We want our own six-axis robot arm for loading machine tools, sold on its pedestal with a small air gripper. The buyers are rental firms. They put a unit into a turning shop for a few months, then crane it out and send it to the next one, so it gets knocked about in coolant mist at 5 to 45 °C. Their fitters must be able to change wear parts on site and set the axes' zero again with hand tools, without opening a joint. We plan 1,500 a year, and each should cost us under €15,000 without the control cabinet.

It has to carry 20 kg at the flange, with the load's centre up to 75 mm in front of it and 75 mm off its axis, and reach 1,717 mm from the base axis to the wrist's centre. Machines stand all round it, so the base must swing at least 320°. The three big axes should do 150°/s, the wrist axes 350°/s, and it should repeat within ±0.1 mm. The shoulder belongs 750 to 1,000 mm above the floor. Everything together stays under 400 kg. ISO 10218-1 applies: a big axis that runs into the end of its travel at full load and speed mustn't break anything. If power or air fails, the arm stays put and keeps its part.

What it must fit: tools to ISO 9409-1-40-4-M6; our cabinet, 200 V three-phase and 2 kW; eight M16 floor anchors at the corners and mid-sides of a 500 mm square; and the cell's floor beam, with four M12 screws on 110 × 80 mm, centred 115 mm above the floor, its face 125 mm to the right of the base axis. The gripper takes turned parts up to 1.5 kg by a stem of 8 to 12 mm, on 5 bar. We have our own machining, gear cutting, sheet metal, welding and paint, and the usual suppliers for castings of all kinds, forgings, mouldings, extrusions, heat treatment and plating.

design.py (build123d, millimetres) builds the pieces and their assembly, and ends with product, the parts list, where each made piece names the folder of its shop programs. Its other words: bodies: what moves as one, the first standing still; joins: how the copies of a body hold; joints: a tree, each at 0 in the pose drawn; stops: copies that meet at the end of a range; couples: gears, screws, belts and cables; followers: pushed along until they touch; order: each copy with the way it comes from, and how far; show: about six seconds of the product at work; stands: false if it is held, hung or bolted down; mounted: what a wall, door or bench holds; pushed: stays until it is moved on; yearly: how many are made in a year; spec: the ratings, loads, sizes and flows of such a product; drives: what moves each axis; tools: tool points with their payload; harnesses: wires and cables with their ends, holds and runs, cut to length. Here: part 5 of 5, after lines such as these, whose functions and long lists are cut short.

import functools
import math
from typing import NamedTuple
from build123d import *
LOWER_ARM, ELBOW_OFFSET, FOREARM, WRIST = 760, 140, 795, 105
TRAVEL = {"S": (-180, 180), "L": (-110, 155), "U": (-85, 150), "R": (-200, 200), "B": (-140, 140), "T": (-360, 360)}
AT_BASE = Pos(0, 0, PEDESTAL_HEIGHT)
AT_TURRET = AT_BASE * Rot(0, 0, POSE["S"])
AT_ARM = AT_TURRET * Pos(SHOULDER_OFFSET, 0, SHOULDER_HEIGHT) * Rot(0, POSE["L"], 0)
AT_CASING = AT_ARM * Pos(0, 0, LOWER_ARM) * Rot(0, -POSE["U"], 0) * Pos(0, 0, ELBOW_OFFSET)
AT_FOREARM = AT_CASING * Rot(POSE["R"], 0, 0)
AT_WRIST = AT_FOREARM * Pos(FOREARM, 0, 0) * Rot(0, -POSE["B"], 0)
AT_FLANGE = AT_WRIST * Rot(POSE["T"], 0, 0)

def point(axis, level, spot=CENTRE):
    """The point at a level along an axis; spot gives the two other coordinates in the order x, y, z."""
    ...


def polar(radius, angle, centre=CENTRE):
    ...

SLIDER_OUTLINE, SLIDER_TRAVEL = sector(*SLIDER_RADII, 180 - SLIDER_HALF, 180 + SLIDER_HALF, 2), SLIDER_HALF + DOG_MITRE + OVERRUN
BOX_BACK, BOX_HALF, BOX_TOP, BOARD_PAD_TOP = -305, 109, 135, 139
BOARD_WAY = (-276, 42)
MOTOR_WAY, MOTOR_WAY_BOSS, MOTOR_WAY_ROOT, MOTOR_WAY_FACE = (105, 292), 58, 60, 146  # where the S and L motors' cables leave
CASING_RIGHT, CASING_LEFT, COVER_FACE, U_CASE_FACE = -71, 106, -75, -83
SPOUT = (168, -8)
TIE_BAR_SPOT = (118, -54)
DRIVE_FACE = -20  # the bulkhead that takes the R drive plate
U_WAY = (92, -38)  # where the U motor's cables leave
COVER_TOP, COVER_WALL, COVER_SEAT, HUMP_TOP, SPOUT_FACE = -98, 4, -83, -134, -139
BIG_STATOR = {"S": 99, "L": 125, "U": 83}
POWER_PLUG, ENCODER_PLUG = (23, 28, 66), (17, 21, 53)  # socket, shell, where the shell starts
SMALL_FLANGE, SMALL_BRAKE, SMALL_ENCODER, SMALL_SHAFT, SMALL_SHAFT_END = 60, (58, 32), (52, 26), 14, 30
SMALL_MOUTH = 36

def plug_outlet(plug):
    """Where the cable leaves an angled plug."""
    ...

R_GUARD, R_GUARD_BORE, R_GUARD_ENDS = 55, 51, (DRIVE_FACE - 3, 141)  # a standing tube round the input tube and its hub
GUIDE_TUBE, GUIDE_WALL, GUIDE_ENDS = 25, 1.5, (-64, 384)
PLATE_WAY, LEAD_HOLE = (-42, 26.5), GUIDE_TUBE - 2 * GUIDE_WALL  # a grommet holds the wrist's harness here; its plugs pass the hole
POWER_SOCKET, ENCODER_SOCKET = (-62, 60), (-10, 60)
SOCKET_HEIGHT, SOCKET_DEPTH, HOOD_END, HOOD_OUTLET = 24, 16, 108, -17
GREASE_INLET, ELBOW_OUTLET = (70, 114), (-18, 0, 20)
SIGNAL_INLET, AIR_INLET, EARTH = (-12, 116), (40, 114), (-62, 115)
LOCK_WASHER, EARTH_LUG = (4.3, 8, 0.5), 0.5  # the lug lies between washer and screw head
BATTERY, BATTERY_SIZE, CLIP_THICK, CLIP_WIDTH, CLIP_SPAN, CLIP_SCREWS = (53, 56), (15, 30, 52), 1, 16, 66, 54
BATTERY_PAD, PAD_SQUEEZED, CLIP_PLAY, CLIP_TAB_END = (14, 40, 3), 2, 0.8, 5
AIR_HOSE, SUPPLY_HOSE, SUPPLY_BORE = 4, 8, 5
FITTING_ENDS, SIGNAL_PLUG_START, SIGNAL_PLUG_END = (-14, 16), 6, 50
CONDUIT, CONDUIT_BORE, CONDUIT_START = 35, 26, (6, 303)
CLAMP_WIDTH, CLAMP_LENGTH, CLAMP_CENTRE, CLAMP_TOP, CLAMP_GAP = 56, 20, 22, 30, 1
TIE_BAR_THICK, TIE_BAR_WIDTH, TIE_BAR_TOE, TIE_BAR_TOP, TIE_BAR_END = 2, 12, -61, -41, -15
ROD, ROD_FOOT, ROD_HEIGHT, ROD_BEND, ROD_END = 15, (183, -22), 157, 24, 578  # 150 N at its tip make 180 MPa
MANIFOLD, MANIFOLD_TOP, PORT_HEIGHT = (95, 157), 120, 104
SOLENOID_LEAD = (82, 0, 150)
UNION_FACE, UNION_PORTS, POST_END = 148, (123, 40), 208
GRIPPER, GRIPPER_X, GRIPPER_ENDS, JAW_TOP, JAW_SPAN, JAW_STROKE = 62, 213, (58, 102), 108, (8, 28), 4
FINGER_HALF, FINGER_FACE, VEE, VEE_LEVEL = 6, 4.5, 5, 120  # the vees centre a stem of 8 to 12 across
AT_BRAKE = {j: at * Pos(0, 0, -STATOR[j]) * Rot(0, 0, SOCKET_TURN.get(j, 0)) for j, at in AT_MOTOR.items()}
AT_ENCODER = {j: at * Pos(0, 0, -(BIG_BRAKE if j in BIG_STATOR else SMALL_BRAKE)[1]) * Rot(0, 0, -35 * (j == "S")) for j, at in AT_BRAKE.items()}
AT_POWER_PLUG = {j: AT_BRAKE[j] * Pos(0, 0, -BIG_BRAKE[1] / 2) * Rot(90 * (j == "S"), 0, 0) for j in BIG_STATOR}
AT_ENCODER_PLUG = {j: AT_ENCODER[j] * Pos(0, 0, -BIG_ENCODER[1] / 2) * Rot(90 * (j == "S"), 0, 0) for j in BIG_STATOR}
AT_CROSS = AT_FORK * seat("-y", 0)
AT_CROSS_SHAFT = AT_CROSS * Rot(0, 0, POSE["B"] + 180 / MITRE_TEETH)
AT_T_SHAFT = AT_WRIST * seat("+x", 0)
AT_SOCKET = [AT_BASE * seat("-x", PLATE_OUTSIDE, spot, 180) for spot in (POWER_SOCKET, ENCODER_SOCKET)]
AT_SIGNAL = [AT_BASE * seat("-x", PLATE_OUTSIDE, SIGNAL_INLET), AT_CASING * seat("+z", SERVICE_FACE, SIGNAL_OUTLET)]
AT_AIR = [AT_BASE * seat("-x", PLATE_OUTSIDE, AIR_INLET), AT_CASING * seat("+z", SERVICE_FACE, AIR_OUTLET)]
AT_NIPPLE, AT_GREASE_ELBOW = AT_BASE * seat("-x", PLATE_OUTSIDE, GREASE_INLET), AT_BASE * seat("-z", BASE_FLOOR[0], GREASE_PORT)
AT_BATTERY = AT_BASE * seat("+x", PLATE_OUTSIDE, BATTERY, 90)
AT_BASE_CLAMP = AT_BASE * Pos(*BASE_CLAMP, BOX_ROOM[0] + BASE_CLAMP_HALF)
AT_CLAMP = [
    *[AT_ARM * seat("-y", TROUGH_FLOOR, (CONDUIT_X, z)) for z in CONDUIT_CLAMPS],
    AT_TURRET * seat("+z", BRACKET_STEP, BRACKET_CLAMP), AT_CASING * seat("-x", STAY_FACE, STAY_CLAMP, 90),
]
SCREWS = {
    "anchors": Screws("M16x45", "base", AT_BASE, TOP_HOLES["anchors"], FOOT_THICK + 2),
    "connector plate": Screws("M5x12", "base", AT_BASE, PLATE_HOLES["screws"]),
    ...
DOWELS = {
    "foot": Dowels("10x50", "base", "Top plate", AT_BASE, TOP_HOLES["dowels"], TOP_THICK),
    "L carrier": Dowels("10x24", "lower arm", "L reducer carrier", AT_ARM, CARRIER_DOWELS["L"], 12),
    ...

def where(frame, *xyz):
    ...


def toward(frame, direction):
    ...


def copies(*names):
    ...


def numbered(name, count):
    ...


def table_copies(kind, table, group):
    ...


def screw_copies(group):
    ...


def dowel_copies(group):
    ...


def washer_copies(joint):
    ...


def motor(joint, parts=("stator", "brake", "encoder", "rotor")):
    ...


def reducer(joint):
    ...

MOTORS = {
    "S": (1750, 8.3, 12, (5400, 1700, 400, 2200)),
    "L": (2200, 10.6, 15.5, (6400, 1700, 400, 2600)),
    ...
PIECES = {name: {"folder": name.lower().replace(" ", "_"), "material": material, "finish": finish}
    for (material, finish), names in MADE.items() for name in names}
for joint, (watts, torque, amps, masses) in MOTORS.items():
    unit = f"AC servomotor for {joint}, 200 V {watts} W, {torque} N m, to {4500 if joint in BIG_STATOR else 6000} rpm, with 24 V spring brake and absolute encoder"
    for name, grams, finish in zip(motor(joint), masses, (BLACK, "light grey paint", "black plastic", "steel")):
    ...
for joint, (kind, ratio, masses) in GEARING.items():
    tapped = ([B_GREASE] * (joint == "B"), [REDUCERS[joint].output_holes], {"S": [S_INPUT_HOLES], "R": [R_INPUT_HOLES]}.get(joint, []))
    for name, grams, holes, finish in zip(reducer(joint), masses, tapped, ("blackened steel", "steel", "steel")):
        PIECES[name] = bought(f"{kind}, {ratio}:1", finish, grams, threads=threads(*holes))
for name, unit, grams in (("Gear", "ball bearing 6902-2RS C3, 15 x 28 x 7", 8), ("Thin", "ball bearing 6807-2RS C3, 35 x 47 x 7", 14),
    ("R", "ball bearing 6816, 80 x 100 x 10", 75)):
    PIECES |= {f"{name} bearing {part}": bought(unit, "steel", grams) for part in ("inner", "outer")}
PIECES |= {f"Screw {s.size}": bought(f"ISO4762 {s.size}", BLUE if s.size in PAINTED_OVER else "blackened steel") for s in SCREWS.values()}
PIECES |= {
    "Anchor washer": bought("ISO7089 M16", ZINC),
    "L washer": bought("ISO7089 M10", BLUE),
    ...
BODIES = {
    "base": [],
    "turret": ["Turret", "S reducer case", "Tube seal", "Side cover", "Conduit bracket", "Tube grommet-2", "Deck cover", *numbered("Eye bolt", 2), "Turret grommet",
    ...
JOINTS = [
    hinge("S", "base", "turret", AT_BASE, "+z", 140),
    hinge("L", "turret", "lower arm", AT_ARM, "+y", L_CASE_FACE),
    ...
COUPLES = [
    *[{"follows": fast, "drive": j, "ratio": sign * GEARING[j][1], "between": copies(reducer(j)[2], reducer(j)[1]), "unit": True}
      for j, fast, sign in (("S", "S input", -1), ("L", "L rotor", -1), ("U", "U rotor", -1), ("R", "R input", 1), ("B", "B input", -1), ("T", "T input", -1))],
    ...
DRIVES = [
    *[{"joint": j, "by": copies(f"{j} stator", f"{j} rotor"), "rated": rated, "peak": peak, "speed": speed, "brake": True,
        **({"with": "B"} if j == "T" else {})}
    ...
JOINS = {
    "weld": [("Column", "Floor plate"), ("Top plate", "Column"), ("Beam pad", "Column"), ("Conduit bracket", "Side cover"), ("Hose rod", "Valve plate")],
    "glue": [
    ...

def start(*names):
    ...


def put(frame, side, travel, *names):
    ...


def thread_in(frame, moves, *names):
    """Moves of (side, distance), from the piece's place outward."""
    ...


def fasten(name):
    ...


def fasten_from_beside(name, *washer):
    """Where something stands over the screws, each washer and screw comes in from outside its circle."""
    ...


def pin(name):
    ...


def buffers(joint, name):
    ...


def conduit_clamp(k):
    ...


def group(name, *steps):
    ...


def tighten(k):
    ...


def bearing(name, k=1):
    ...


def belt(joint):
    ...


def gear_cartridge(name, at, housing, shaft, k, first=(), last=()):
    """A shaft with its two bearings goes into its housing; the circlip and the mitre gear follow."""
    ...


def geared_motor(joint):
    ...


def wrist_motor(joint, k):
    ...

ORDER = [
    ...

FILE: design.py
    # U
    group("elbow", start("Casing"), put(AT_CASING, "-y", 130, *reducer("U")[:2]), fasten("U case"), pin("U carrier"),
          put(AT_CASING, "+y", 40, "Input seal-2", "Casing grommet", "Grease plug-4"),
          *buffers("U", "Short"), put(AT_CASING, "-y", 70, "Conduit stay", "Tie bar"), fasten("conduit stay"), fasten("tie bar"),
          put(AT_CASING, "-x", 110, *dowel_copies("drive plate")), put(AT_CASING, "+z", 30, "Small plug-1"), put(AT_CASING, "-z", 30, "Small plug-2")),
    put(AT_CASING, "+y", 60, "@elbow"), put(AT_ARM, "-y", 30, *washer_copies("U")), fasten("U output"), *geared_motor("U"),
    # R
    group("R shaft", start("R shaft"), put(AT_CASING, "-x", 220, "Guide tube"), pin("forearm")),
    group("R input", start("R input tube"), put(AT_CASING, "-x", 50, *bearing("Thin")), put(AT_CASING, "+y", 20, *numbered("Tube key", 2))),
    group("R cartridge", start("R housing"), put(AT_CASING, "+x", 30, *bearing("R")), put(AT_CASING, "+x", 20, "R seal"), put(AT_CASING, "-x", 30, *reducer("R")),
          fasten("R case"), put(AT_CASING, "-x", 30, "@R input"), tighten(7)),
    put(AT_CASING, "+x", 300, "@R cartridge"), fasten("R housing"), put(AT_CASING, "+x", 310, "@R shaft"), fasten("R shaft"),
    group("drive plate", start("R drive plate"), put(AT_CASING, "+x", 20, "R guard")),
    put(AT_CASING, "-x", 260, "@drive plate"), fasten("drive plate"), thread_in(AT_CASING, [("+x", 35), ("-y", 60)], "Lead grommet-1"),
    group("R motor", start(*motor("R")), put(AT_CASING, "-x", 40, "Motor plate-3"), *fasten_from_beside("R motor"),
          put(AT_CASING, "-x", 30, "Pulley-1"), tighten(1)),
    put(AT_CASING, "-x", 230, "@R motor"), put(AT_CASING, "-x", 70, "R pulley"), put(AT_CASING, "+z", 80, "Set screw-6"), put(AT_CASING, "+z", 20, "Key plug"),
    belt("R"), fasten("R plate"), put(AT_FOREARM, "-x", 60, "Tube grommet"), put(AT_FOREARM, "+x", 20, "Lead grommet-2"),
    # The arm's harness comes with the side cover, is laid into the open trough, and its clamps are closed on it.
    # The wrist's is drawn through before the forearm goes on.
    # For a new R belt the wrist's harness is unplugged in the casing and drawn back through the drive plate; only covers come off.
    put(AT_BASE, "+z", 20, *numbered("Spacer", 4), *numbered("Pillar", 2)), put(AT_BASE, "+z", 20, "Battery board"), fasten("board"),
    put(AT_BASE, "-x", 120, "Harness saddle"),
    group("side cover", start("Side cover"), put(AT_TURRET, "+y", 20, "Conduit bracket"), put(AT_TURRET, "-y", 50, "Tube grommet-2"), *conduit_clamp(3)),
    put(AT_TURRET, "-y", 110, "@side cover"), fasten("side cover"),
    thread_in(AT_BASE, [("+z", 12), ("-x", 120)], "Harness clamp"), fasten("harness clamp"),
    *conduit_clamp(1), *conduit_clamp(2), *conduit_clamp(4), put(AT_ARM, "-y", 30, "Arm guard"), fasten("arm guard"),
    put(AT_CASING, "+z", 30, "Signal socket-2", "Air fitting"),  # cable and hose are drawn out through the holes and ended outside
    put(AT_FOREARM, "+x", 155, "Forearm"), *fasten_from_beside("forearm", "Forearm washer"),
    # B and T
    group("wrist", start("Wrist body"), put(AT_WRIST, "-y", 30, "B seal"), put(AT_WRIST, "-y", 20, *bearing("Thin", 2)), put(AT_WRIST, "-x", 20, "Wrist plug"),
          put(AT_WRIST, "-z", 20, "Wrist nipple"), put(AT_WRIST, "+z", 20, "Small plug-4")),

    put(AT_FOREARM, "+x", 130, "@wrist"), put(AT_FOREARM, "+y", 50, *reducer("B")), fasten("B case"), fasten("B output"), put(AT_FOREARM, "+y", 30, "Small plug-3"),
    *gear_cartridge("T gear", AT_T_SHAFT, "T holder", "T shaft", 2, last=[
        put(AT_T_SHAFT, "+x", 20, "Gear key-3"), put(AT_WRIST, "+x", 30, "T wave generator"), put(AT_WRIST, "+x", 20, "End washer"), fasten("T generator")]),
    put(AT_WRIST, "+x", 30, "T shim"), put(AT_WRIST, "+x", 70, "@T gear"), fasten("T holder"),
    *gear_cartridge("cross gear", AT_CROSS_SHAFT, "Cross housing", "Cross shaft", 1, [put(AT_CROSS, "-z", 20, "Cross seal")],
        [put(AT_CROSS_SHAFT, "+x", 20, "Pulley key")]),
    put(AT_FOREARM, "-y", 30, "Cross shim"), put(AT_FOREARM, "-y", 60, "@cross gear"), fasten("cross housing"),
    put(AT_WRIST, "+x", 30, *reducer("T")[:2]), put(AT_WRIST, "+x", 40, "Wrist cap"), fasten("wrist cap"), put(AT_WRIST, "+x", 20, "Tool flange"), fasten("tool flange"),
    put(AT_FOREARM, "-y", 30, "Pulley-4"), tighten(4), put(AT_FOREARM, "+y", 30, "B pulley"), tighten(5), *wrist_motor("B", 1), *wrist_motor("T", 2),
    # plugs and covers
    *[put(at[j], "+x", 20, f"{kind} plug-{k}") for k, j in enumerate("SLU", 1) for kind, at in (("Power", AT_POWER_PLUG), ("Encoder", AT_ENCODER_PLUG))],
    group("connectors", start("Connector plate"), put(AT_BASE, "-x", 30, "Base socket-1", "Base socket-2", "Signal socket-1", "Air inlet", "Grease nipple"),
          fasten("sockets"), put(AT_BASE, "+x", 20, "Earth lock washer"), fasten("earth")),
    put(AT_BASE, "-x", 30, "@connectors"), fasten("connector plate"),
    group("battery", start("Battery hatch"), put(AT_BASE, "+x", 20, "Battery pad"), put(AT_BASE, "+x", 20, "Battery pack"), put(AT_BASE, "+x", 20, "Battery clip"),
          fasten("battery clip")),
    put(AT_BASE, "-x", 40, "@battery"), fasten("hatch"),
    # The two parts of the casing's cover close round the conduit from behind and from in front; the split grommet is then laid round it and pushed in.
    thread_in(AT_CASING, [("-y", 50), ((-4, 0, 3), 40), ("+z", 160)], "Casing cover"), fasten("casing cover"),
    thread_in(AT_CASING, [("-y", 5), ("+x", 60), ("-y", 100)], "Gland cover"), fasten("gland cover"), put(AT_CASING, "-y", 20, "Conduit end"),
    put(AT_CASING, "-x", 30, "Rear cover"), fasten("rear cover"), put(AT_BASE, "+z", 30, "Deck cover"), fasten("deck cover"),
    put(AT_BASE, "+z", 80, "Board cover"), fasten("board cover"),
    put(AT_FOREARM, "+y", 40, "Forearm cover-1"), fasten("left cover"), put(AT_FOREARM, "-y", 40, "Forearm cover-2"), fasten("right cover"),
    # valve and tool
    group("valve", start("Valve plate"), put(AT_CASING, "+z", 20, "Hose rod"), put(AT_CASING, "+z", 20, "Manifold", "Solenoid valve"), fasten("manifold")),
    put(AT_CASING, "+z", 30, "@valve"), fasten("valve plate"), put(AT_CASING, "+z", 20, "Signal plug-2"),
    put(AT_FLANGE, "+x", 20, "Dowel"), put(AT_FLANGE, "+x", 20, "Union rotor", "Union ring"), fasten("union"), fasten("stay"),
    group("tool post", start("Tool post"), pin("tool post"), pin("tool bracket")), put(AT_FLANGE, "+x", 20, "@tool post"), fasten("tool post"),
    group("gripper", start("Tool bracket"), put(AT_FLANGE, "+z", 20, "Gripper body", "Gripper jaw-1", "Gripper jaw-2"), fasten("gripper"),
          put(AT_FLANGE, "+z", 20, "Finger-1", "Finger-2"), fasten("left jaw"), fasten("right jaw")),
    put(AT_FLANGE, "+x", 40, "@gripper"), fasten("tool bracket"),
    put(AT_BASE, "-x", 30, "Hood-1", "Hood-2", "Signal plug-1"),
]


# ================================================================ wiring
# Rails, all from the controller's cabinet but the last:
#   200 V three-phase from one amplifier for each motor (S 12 A, L 15.5 A, U 7 A, R 2.7 A, B and T 1.6 A) and earth: power socket, PTFE wires
#   24 V for the six brakes (0.5 A large, 0.3 A small), each on its own output; the stop circuit cuts these and the amplifiers: power socket
#   5 V, 0.15 A and a serial pair for each encoder: data socket, one screened cable of two twisted pairs each
#     each screen runs on a pin of its own from the encoder's frame through every plug to the data socket, and on to its amplifier's frame earth
#   24 V, 0.04 A from two user outputs for the valve's coils, and air at 5 bar: round socket and fitting, through to the casing's top
#   3.6 V, 0.1 mA an encoder, from the lithium pack over the battery board, while the 5 V are off
MOTOR_WIRE = {"S": "AWG12", "L": "AWG12", "U": "AWG16", "R": "AWG20", "B": "AWG22", "T": "AWG22"}
# Phases, earth and brake in the power socket: pins 1 to 8 bear 16 A at 400 V, 9 to 20 bear 10 A at 250 V, 21 to 37 bear 10 A at 160 V,
# and 38 is the frame's earth. The ends below give the 16 A of the first module for all
POWER_PINS = {
    "S": (1, 2, 3, 4, 21, 22), "L": (5, 6, 7, 8, 23, 24), "U": (9, 10, 11, 33, 25, 26),
    "R": (12, 13, 14, 34, 27, 28), "B": (15, 16, 17, 35, 29, 30), "T": (18, 19, 20, 36, 31, 32),
}
ENCODER_CORES = (("5V", "red", 0.15), ("0V", "black", 0.15), ("PS+", "blue", 0.01), ("PS-", "white", 0.01), ("SCREEN", "green", 0))
VALVE_CORES = [["CLOSE", "4", "4", "black", 0.04], ["OPEN", "2", "2", "white", 0.04], ["VALVE-", "3", "3", "blue", 0.04]]
WRIST_PLUGS = {"wrist power": ("Micro-Fit 2x6", (42, -50, 10)), "wrist data": ("Nano-Fit 2x7", (42, -50, 34))}  # behind the casing's cover
TOOL_HOSE = {"kind": "black PU air hose", "d": AIR_HOSE}


def end(on, by, frame, xyz, out, **more):
    return {"on": copies(on)[0], "by": by, "at": where(frame, *xyz), "out": toward(frame, out), **more}


def hold(frame, xyz, along, **by):
    return {"at": where(frame, *xyz), "along": toward(frame, along), **by}


def led(frame, *points):
    return [where(frame, *p) for p in points]


def motor_ends(k, joint):
    if joint in BIG_STATOR:
        return {
            f"{joint} power": end(f"{joint} brake", "M23 6", AT_POWER_PLUG[joint], plug_outlet(POWER_PLUG), "+y", drawn=f"Power plug-{k + 1}",
                fitted_in_place=True, keyed=f"coding {joint}"),
            f"{joint} encoder": end(f"{joint} encoder", "M17 8", AT_ENCODER_PLUG[joint], plug_outlet(ENCODER_PLUG), "+y", drawn=f"Encoder plug-{k + 1}",
                fitted_in_place=True, keyed=f"coding {joint}"),
        }
    return {
        f"{joint} {name}": end(f"{joint} {part}", plug, at, (SMALL_MOUTH, 0, -size[1] / 2), "+x", row=toward(at, "+y"), keyed="reaches its own motor only")
        for name, part, plug, at, size in (("power", "brake", "Micro-Fit 2x3", AT_BRAKE[joint], SMALL_BRAKE),
            ("encoder", "encoder", "Micro-Fit 2x4", AT_ENCODER[joint], SMALL_ENCODER))
    }


def wrist_plugs(out, harness):
    return {name: {"by": plug, "body": "casing", "mates": f"{harness}.{name}", "at": where(AT_CASING, *at), "out": toward(AT_CASING, out), "row": toward(AT_CASING, "+z")}
        for name, (plug, at) in WRIST_PLUGS.items()}


def motor_pins(joint, place):
    """The plugs and pins of a motor's power, encoder and battery wires: at the base, at the plug pairs in the casing, or at the motor.

    The encoder's last pin takes the screen's drain wire."""
    if place == "base":
        k = list(TRAVEL).index(joint)
        return ("power", POWER_PINS[joint]), ("data", [*range(4 * k + 1, 4 * k + 5), 25 + k]), ("board", (2 * k + 1, 2 * k + 2))
    if place == "casing":
        k = "BT".index(joint)
        power, signals, first, drain = "wrist power", "wrist data", 6 * k + 1, 13 + k
    else:
        power, signals, first, drain = f"{joint} power", f"{joint} encoder", 1, 7
    return (power, range(first, first + 6)), (signals, [*range(first, first + 4), drain]), (signals, (first + 4, first + 5))


def motor_wires(joint, *places):
    size, amps, brake = MOTOR_WIRE[joint], MOTORS[joint][2], 0.5 if joint in BIG_STATOR else 0.3
    wires = [(f"{joint}_{phase}", f"{size} {colour} PTFE flex 600 V", amps) for phase, colour in zip("UVW", ("red", "white", "black"))]
    wires += [("PE", f"{size} green-yellow PTFE flex 600 V", 0), (f"{joint}_BRAKE+", "AWG22 orange PTFE flex", brake),
        (f"{joint}_BRAKE-", "AWG22 grey PTFE flex", brake), (f"BAT_{joint}", "AWG26 yellow PTFE flex", 0.001), ("0V", "AWG26 brown PTFE flex", 0.001)]
    ends = [[f"{plug}.{pin}" for plug, pins in motor_pins(joint, place)[::2] for pin in pins] for place in places]
    return [[name, first, last, *wire] for (name, *wire), first, last in zip(wires, *ends)]


def encoder_cable(joint, *places):
    (first, first_pins), (last, last_pins) = (motor_pins(joint, place)[1] for place in places)
    cores = [[f"{joint}_{name}", str(a), str(b), colour, amps] for (name, colour, amps), a, b in zip(ENCODER_CORES, first_pins, last_pins)]
    return {"kind": "4x0.14 screened robot cable with drain wire", "d": 3.6, "from": first, "to": last, "cores": cores}


def covered(cover, *via):
    return {"via": list(via), "cover": cover}


IN_CONDUIT = f"conduit {CONDUIT_BORE}"
ARM_LEGS = [(joint, "base", "casing" if joint in "BT" else "motor") for joint in TRAVEL]
ARM_HARNESS = {
    "name": "Arm", "after": "@side cover",
    "ends": {
        **{name: end("Connector plate", "heavy-duty 38", at, (0, 0, -SOCKET_DEPTH), "-z", drawn=f"Base socket-{k}", amps=16, fitted_in_place=True,
            keyed="coding pins")
           for k, (name, at) in enumerate(zip(("power", "data"), AT_SOCKET), 1)},
        **{name: end(f"Signal socket-{k}", "solder", at, (0, 0, FITTING_ENDS[0]), "-z")
            for k, (name, at) in enumerate(zip(("user in", "user out"), AT_SIGNAL), 1)},
        **{name: end(on, "fitting", at, (0, 0, FITTING_ENDS[0]), "-z") for name, on, at in zip(("air in", "air out"), ("Air inlet", "Air fitting"), AT_AIR)},
        "earth": end(screw_copies("earth")[0], "ring M4", AT_BASE, (BOX_BACK + LOCK_WASHER[2], *EARTH), "+y", row=toward(AT_BASE, "+x")),
        "board": {"board": "Battery board-1", "ref": "J3"},
        **{name: plug for k, joint in enumerate("SLUR") for name, plug in motor_ends(k, joint).items()},
        **wrist_plugs("+x", "Wrist"),
    },
    "holds": {
        "base": hold(AT_BASE_CLAMP, (0, 0, 0), "+x", by="Harness clamp-1", after="Harness clamp-1"),
        "turret": hold(AT_TURRET, (CONDUIT_START[0], -66, 323), "-y", tie="Conduit bracket-1", after="Tube grommet-2"),
        "motors": hold(AT_TURRET, point("y", MOTOR_WAY_FACE - 3, MOTOR_WAY), "+y", by="Turret grommet-1"),
        **{name: hold(at, (0, 0, CLAMP_CENTRE), "+y", by=f"Conduit clamp-{k}", after=f"Conduit clamp-{k}")
            for k, (name, at) in enumerate(zip(("arm 1", "arm 2", "conduit start", "conduit end"), AT_CLAMP), 1)},
        "spout": hold(AT_CASING, point("y", SPOUT_FACE + 3, SPOUT), "+y", by="Conduit end-1", after="Conduit end-1"),
        "casing": hold(AT_CASING, point("x", 94, polar(R_GUARD / 2 + 7, 170)), "-x", tie="R guard-1"),
        "tie bar": hold(AT_CASING, (TIE_BAR_SPOT[0], TIE_BAR_END - 12, TIE_BAR_TOP + 4), "+y", tie="Tie bar-1"),
        "elbow": hold(AT_CASING, point("y", CASING_LEFT - 3, U_WAY), "+y", by="Casing grommet-1"),
    },
    "runs": [
        covered("ties", "power", 150, "base"), covered("ties", "data", 135, "base"), ["user in", 175, "base"], ["air in", 180, "base"],
        ["earth", 150, *led(AT_BASE, (-285, -35, 112), (-255, -50, 95)), "power"],
        covered("tape", "board", 300, *led(AT_BASE, (-270, 10, 185), (*BOARD_WAY, 150), (*BOARD_WAY, 115), (-255, 22, 52)), "base"),
        # Through S the wires lie loose and greased, so that each twists by itself, over 300 mm along the axis and in the loops at both ends
        ["base", 600, *led(AT_BASE, (-70, 0, 16), (0, 0, 70), (0, 0, 220)), *led(AT_TURRET, (8, 5, 320), (8, -15, 360)), "turret"],
        covered("sleeve", "turret", 335, *led(AT_TURRET, (50, -92, 300), (100, -40, 292), (105, 60, 292)), "motors"),
        covered("sleeve", "motors", 190, *led(AT_TURRET, (70, 195, 294), (20, 165, 310)), "S power"),
        covered("sleeve", "motors", 275, *led(AT_TURRET, (65, 205, 292), (-25, 185, 315)), "S encoder"),
        covered("sleeve", "motors", 230, *led(AT_TURRET, (95, 195, 330), (60, 170, 420)), "L power"),
        covered("sleeve", "motors", 245, *led(AT_TURRET, (102, 208, 330), (75, 200, 430)), "L encoder"),
        covered("sleeve", "turret", 80, "conduit start"),
        covered(IN_CONDUIT, "conduit start", 530, *led(AT_TURRET, (53, -212, 328), (128, -212, 367), (172, -210, 460), (176, -208, 510)), "arm 1"),
        covered(IN_CONDUIT, "arm 1", 324, "arm 2"),
        covered(IN_CONDUIT, "arm 2", 560, *led(AT_ARM, (-25, -208, 619), (-29, -208, 661), (24, -204, 728), (128, -200, 747)), "spout", 22, "conduit end"),
        covered("braid", "conduit end", 120, *led(AT_CASING, (150, -74, -6), (130, -58, 0)), "casing"),
        ["casing", 124, *led(AT_CASING, (55, -22, 30), (30, 0, 40)), "user out"], ["casing", 117, *led(AT_CASING, (45, -31, 20)), "air out"],
        ["casing", 120, *led(AT_CASING, (66, -28, 30), (68, -5, 48)), "R power"], ["casing", 142, *led(AT_CASING, (68, -36, 32), (90, -12, 52)), "R encoder"],
        covered("braid", "conduit end", 112, *led(AT_CASING, (146, -72, -20)), "tie bar", 136, "elbow"),
        covered("sleeve", "elbow", 85, "U power"), covered("sleeve", "elbow", 115, "U encoder"),
        ["casing", 50, "wrist power"], ["casing", 60, "wrist data"],
    ],
    "wires": [
        *[wire for leg in ARM_LEGS for wire in motor_wires(*leg)],
        ["PE", "power.38", "earth.1", f"{MOTOR_WIRE['L']} green-yellow PTFE flex 600 V"], ["PE", "data.38", "power.37", "AWG16 green-yellow PTFE flex 600 V"],
    ],
    "cables": [
        *[encoder_cable(*leg) for leg in ARM_LEGS],
        {"kind": "3x0.25 robot cable", "d": 3.6, "from": "user in", "to": "user out", "cores": VALVE_CORES},
        {**TOOL_HOSE, "from": "air in", "to": "air out"},
    ],
}
WRIST_HARNESS = {
    "name": "Wrist", "after": "Lead grommet-2",
    "ends": {**wrist_plugs("-x", "Arm"), **{name: plug for k, joint in enumerate("BT") for name, plug in motor_ends(k, joint).items()}},
    "holds": {
        "drive plate": hold(AT_CASING, point("x", DRIVE_FACE - 3, PLATE_WAY), "-x", by="Lead grommet-1"),
        "forearm": hold(AT_FOREARM, (GUIDE_ENDS[1] - 3, 0, 0), "+x", by="Lead grommet-2"),
    },
    "runs": [
        ["wrist power", 62, "drive plate"], ["wrist data", 60, "drive plate"],
        # In the guide tube the wires lie loose and greased, and twist over 460 mm along the axis
        ["drive plate", 612, *led(AT_CASING, (-80, *PLATE_WAY), (-104, -22, 14), (-80, 0, 0), (0, 0, 0), (220, 0, 0)), "forearm"],
        covered("tape", "forearm", 90, "T power"), covered("tape", "forearm", 100, "T encoder"),
        covered("tape", "forearm", 202, *led(AT_FOREARM, (435, -8, 25), (485, -15, 38), (530, -22, 33)), "B power"),
        covered("tape", "forearm", 215, *led(AT_FOREARM, (435, -16, 25), (485, -30, 38), (530, -42, 32)), "B encoder"),
    ],
    "wires": [wire for joint in "BT" for wire in motor_wires(joint, "casing", "motor")],
    "cables": [encoder_cable(joint, "casing", "motor") for joint in "BT"],
}


def single(name, first, last, via, cable, **more):
    """A harness of one cable or hose."""
    return {"name": name, "ends": {"a": first, "b": last}, "runs": [["a", *via, "b"]], "cables": [{**cable, "from": "a", "to": "b"}], **more}


def to_cabinet(name, first, y, length, cable, *points):
    """It hangs from the base's back and goes on past the column."""
    last = {"by": "open", "at": where(AT_BASE, -y, 360, -200), "out": toward(AT_BASE, (-2, -3, 1))}
    return single(name, first, last, [length, *led(AT_BASE, *[(x, y, z) for x, z in points], (-190 - y / 2, 70 + y / 2, -130))], cable)


PORTS = {"close": -6, "open": 6}
ROD_TIES = (280, 398, 522)
WRAP = "grey conduit 16"
WRIST_LOOP = 830  # it takes all of R and B, and enters the union from the side
TOOL_HOSES = {
    "name": "Tool hoses",
    "ends": {
        **{f"valve {name}": end("Manifold", "fitting", AT_CASING, (MANIFOLD[1], y, PORT_HEIGHT), "+x") for name, y in PORTS.items()},
        **{f"union {name}": end("Union ring", "fitting", AT_WRIST, (UNION_PORTS[0] + y, UNION_PORTS[1], 0), "+y") for name, y in PORTS.items()},
    },
    "holds": {
        "valve": hold(AT_CASING, (195, -1, 112), (3, 0, 1), body="casing"),
        **{f"tie {k}": hold(AT_CASING, (x, ROD_FOOT[1], ROD_HEIGHT - ROD / 2 - 11), "+x", tie="Hose rod-1") for k, x in enumerate(ROD_TIES, 1)},
        "union": hold(AT_WRIST, (UNION_PORTS[0], UNION_PORTS[1] + 30, 0), "+y", body="wrist"),
    },
    "runs": [
        *[[f"valve {name}", 42, "valve"] for name in PORTS],
        covered(WRAP, "valve", 96, "tie 1", 119, "tie 2", 125, "tie 3", WRIST_LOOP,
            *led(AT_FOREARM, (640, -10, 140), (770, 45, 190), (900, 130, 150), (940, 180, 50), (915, 150, -55)), "union"),
        *[["union", 31, f"union {name}"] for name in PORTS],
    ],
    "cables": [{**TOOL_HOSE, "from": f"valve {name}", "to": f"union {name}"} for name in PORTS],
}
HARNESSES = [
    ARM_HARNESS,
    WRIST_HARNESS,
    TOOL_HOSES,
    {
        "name": "Battery lead", "after": "@battery",
        "ends": {"pack": end("Battery pack", "lead", AT_BATTERY, (11, BATTERY_SIZE[2] / 2, PAD_SQUEEZED + BATTERY_SIZE[0] / 2), "+y"),
            "board": {"board": "Battery board-1", "ref": "J1"}},
        "runs": [covered("twisted", "pack", 280, *led(AT_BASE, (-280, 25, 60), (-255, 55, 75), (-283, 42, 130), (-287, 25, 180)), "board")],  # the hatch comes 100 off
        "wires": [["PACK1", "pack.1", "board.1", "AWG24 red", 0.001], ["0V", "pack.2", "board.2", "AWG24 black", 0.001]],
    },
    single("Grease hose", end("Grease elbow", "fitting", AT_GREASE_ELBOW, ELBOW_OUTLET, "-x"), end("Grease nipple", "fitting", AT_NIPPLE, (0, 0, FITTING_ENDS[0]), "-z"),
           [385, *led(AT_BASE, (-60, 62, 46), (-105, 100, 36), (-165, 48, 30), (-215, 55, 45), (-245, 70, 100))], {"kind": "PU grease hose", "d": 6}, after="Grease elbow-1"),
    single("Valve cable", end("Signal socket-2", "M12 4", AT_SIGNAL[1], (0, 0, SIGNAL_PLUG_END), "+z", drawn="Signal plug-2"),
           end("Solenoid valve", "lead", AT_CASING, SOLENOID_LEAD, "+z"), [140], {"kind": "3x0.25 PUR cable", "d": 3.6, "cores": VALVE_CORES}),
    single("Valve hose", end("Air fitting", "fitting", AT_AIR[1], (0, 0, FITTING_ENDS[1]), "+z"),
           end("Manifold", "fitting", AT_CASING, (MANIFOLD[0], -13, PORT_HEIGHT), "-x"), [100], TOOL_HOSE),
    *[single(f"Gripper hose {name}", end("Union rotor", "fitting", AT_FLANGE, (UNION_FACE - 5, y, 33.5), "+z"),
             end("Gripper body", "fitting", AT_FLANGE, (GRIPPER_X - 30.4, y, 70), "-x"), [64], TOOL_HOSE) for name, y in PORTS.items()],
    *[to_cabinet(f"{name} cable", end(f"Base socket-{k}", "heavy-duty 38", at, (0, HOOD_OUTLET, HOOD_END), "+z", drawn=f"Hood-{k}", amps=16,
        keyed="coding pins"),
                 y, 870 - 1.5 * y, {"kind": f"ready-made {name.lower()} cable", "d": d, "amps": amps}, (-465, 12), (-505, -45), (-460, -112), (-314, -120))
      for k, (name, at, y, d, amps) in enumerate((("Power", AT_SOCKET[0], POWER_SOCKET[0], 21, MOTORS["L"][2]), ("Encoder", AT_SOCKET[1], ENCODER_SOCKET[0], 17, 0.9)), 1)],
    to_cabinet("User cable", end("Signal socket-1", "M12 4", AT_SIGNAL[0], (0, 0, SIGNAL_PLUG_END), "+z", drawn="Signal plug-1"),
               15, 1000, {"kind": "ready-made M12 cable", "d": 7, "amps": 0.04}, (-460, 100), (-515, 0), (-455, -105), (-314, -120)),
    to_cabinet("Air supply", end("Air inlet", "fitting", AT_AIR[0], (0, 0, FITTING_ENDS[1]), "+z"),
               AIR_INLET[0], 900, {**TOOL_HOSE, "d": SUPPLY_HOSE}, (-400, 95), (-465, 0), (-420, -100), (-314, -120)),
]

SHOW = [
    {"move": {"L": 14, "U": 2, "B": 12}, "seconds": 0.9},
    {"move": {"left jaw": JAW_STROKE, "right jaw": JAW_STROKE}, "seconds": 0.3},
    {"move": {"L": -8, "U": 30, "B": -38}, "seconds": 0.9},
    {"move": {"S": 100, "R": 90, "B": 10, "T": 180}, "seconds": 1.4},
    {"move": {"L": 40, "U": 42, "R": 0, "B": -2, "T": 360}, "seconds": 1.2},
    {"move": {"left jaw": 0, "right jaw": 0}, "seconds": 0.3},
    {"move": dict.fromkeys(TRAVEL, 0), "seconds": 1.5},
]
ROBOT_GRAMS, PEDESTAL_GRAMS, TOOLING_GRAMS = 268000, 88000, 2700

product = {
    "name": "Six-axis industrial robot, 20 kg",
    "yearly": 1500,
    "pieces": PIECES,
    "bodies": {
        body: copies(*names) + [c for kind, table in (("Screw", SCREWS), ("Dowel", DOWELS)) for g in table if table[g].body == body for c in table_copies(kind, table, g)]
        for body, names in BODIES.items()
    },
    "joins": [[*copies(*pair), kind] for kind, pairs in JOINS.items() for pair in pairs],
    "joints": JOINTS,
    "stops": [{"joint": "S stop", "at": k * SLIDER_TRAVEL, "between": copies("Stop slider", buffer)} for k, buffer in zip((-1, 1), numbered("Long buffer", 2))],
    "followers": [{"joint": "S stop", "between": copies("Stop slider", "Stop dog"), "pushed": True}],
    "couples": COUPLES,
    "drives": DRIVES,
    "tools": [  # the arm's rating is at its flange; this cell's gripper is for small turned parts
        {"on": "Tool flange-1", "at": where(AT_FLANGE, WRIST, 0, 0), "payload_kg": 20},
        {"on": "Gripper body-1", "at": where(AT_FLANGE, GRIPPER_X, 0, VEE_LEVEL), "payload_kg": 1.5},
    ],
    "harnesses": HARNESSES,
    "order": ORDER,
    "show": SHOW,
    "stands": False,
    "mounted": ["Floor plate-1"],  # by eight M16 floor anchors, which belong to the site
    "spec": {"grams": ROBOT_GRAMS + PEDESTAL_GRAMS + TOOLING_GRAMS, "volts": 200, "watts": 2000, "mates": [["Tool flange-1", "PCD 40"]]},
}
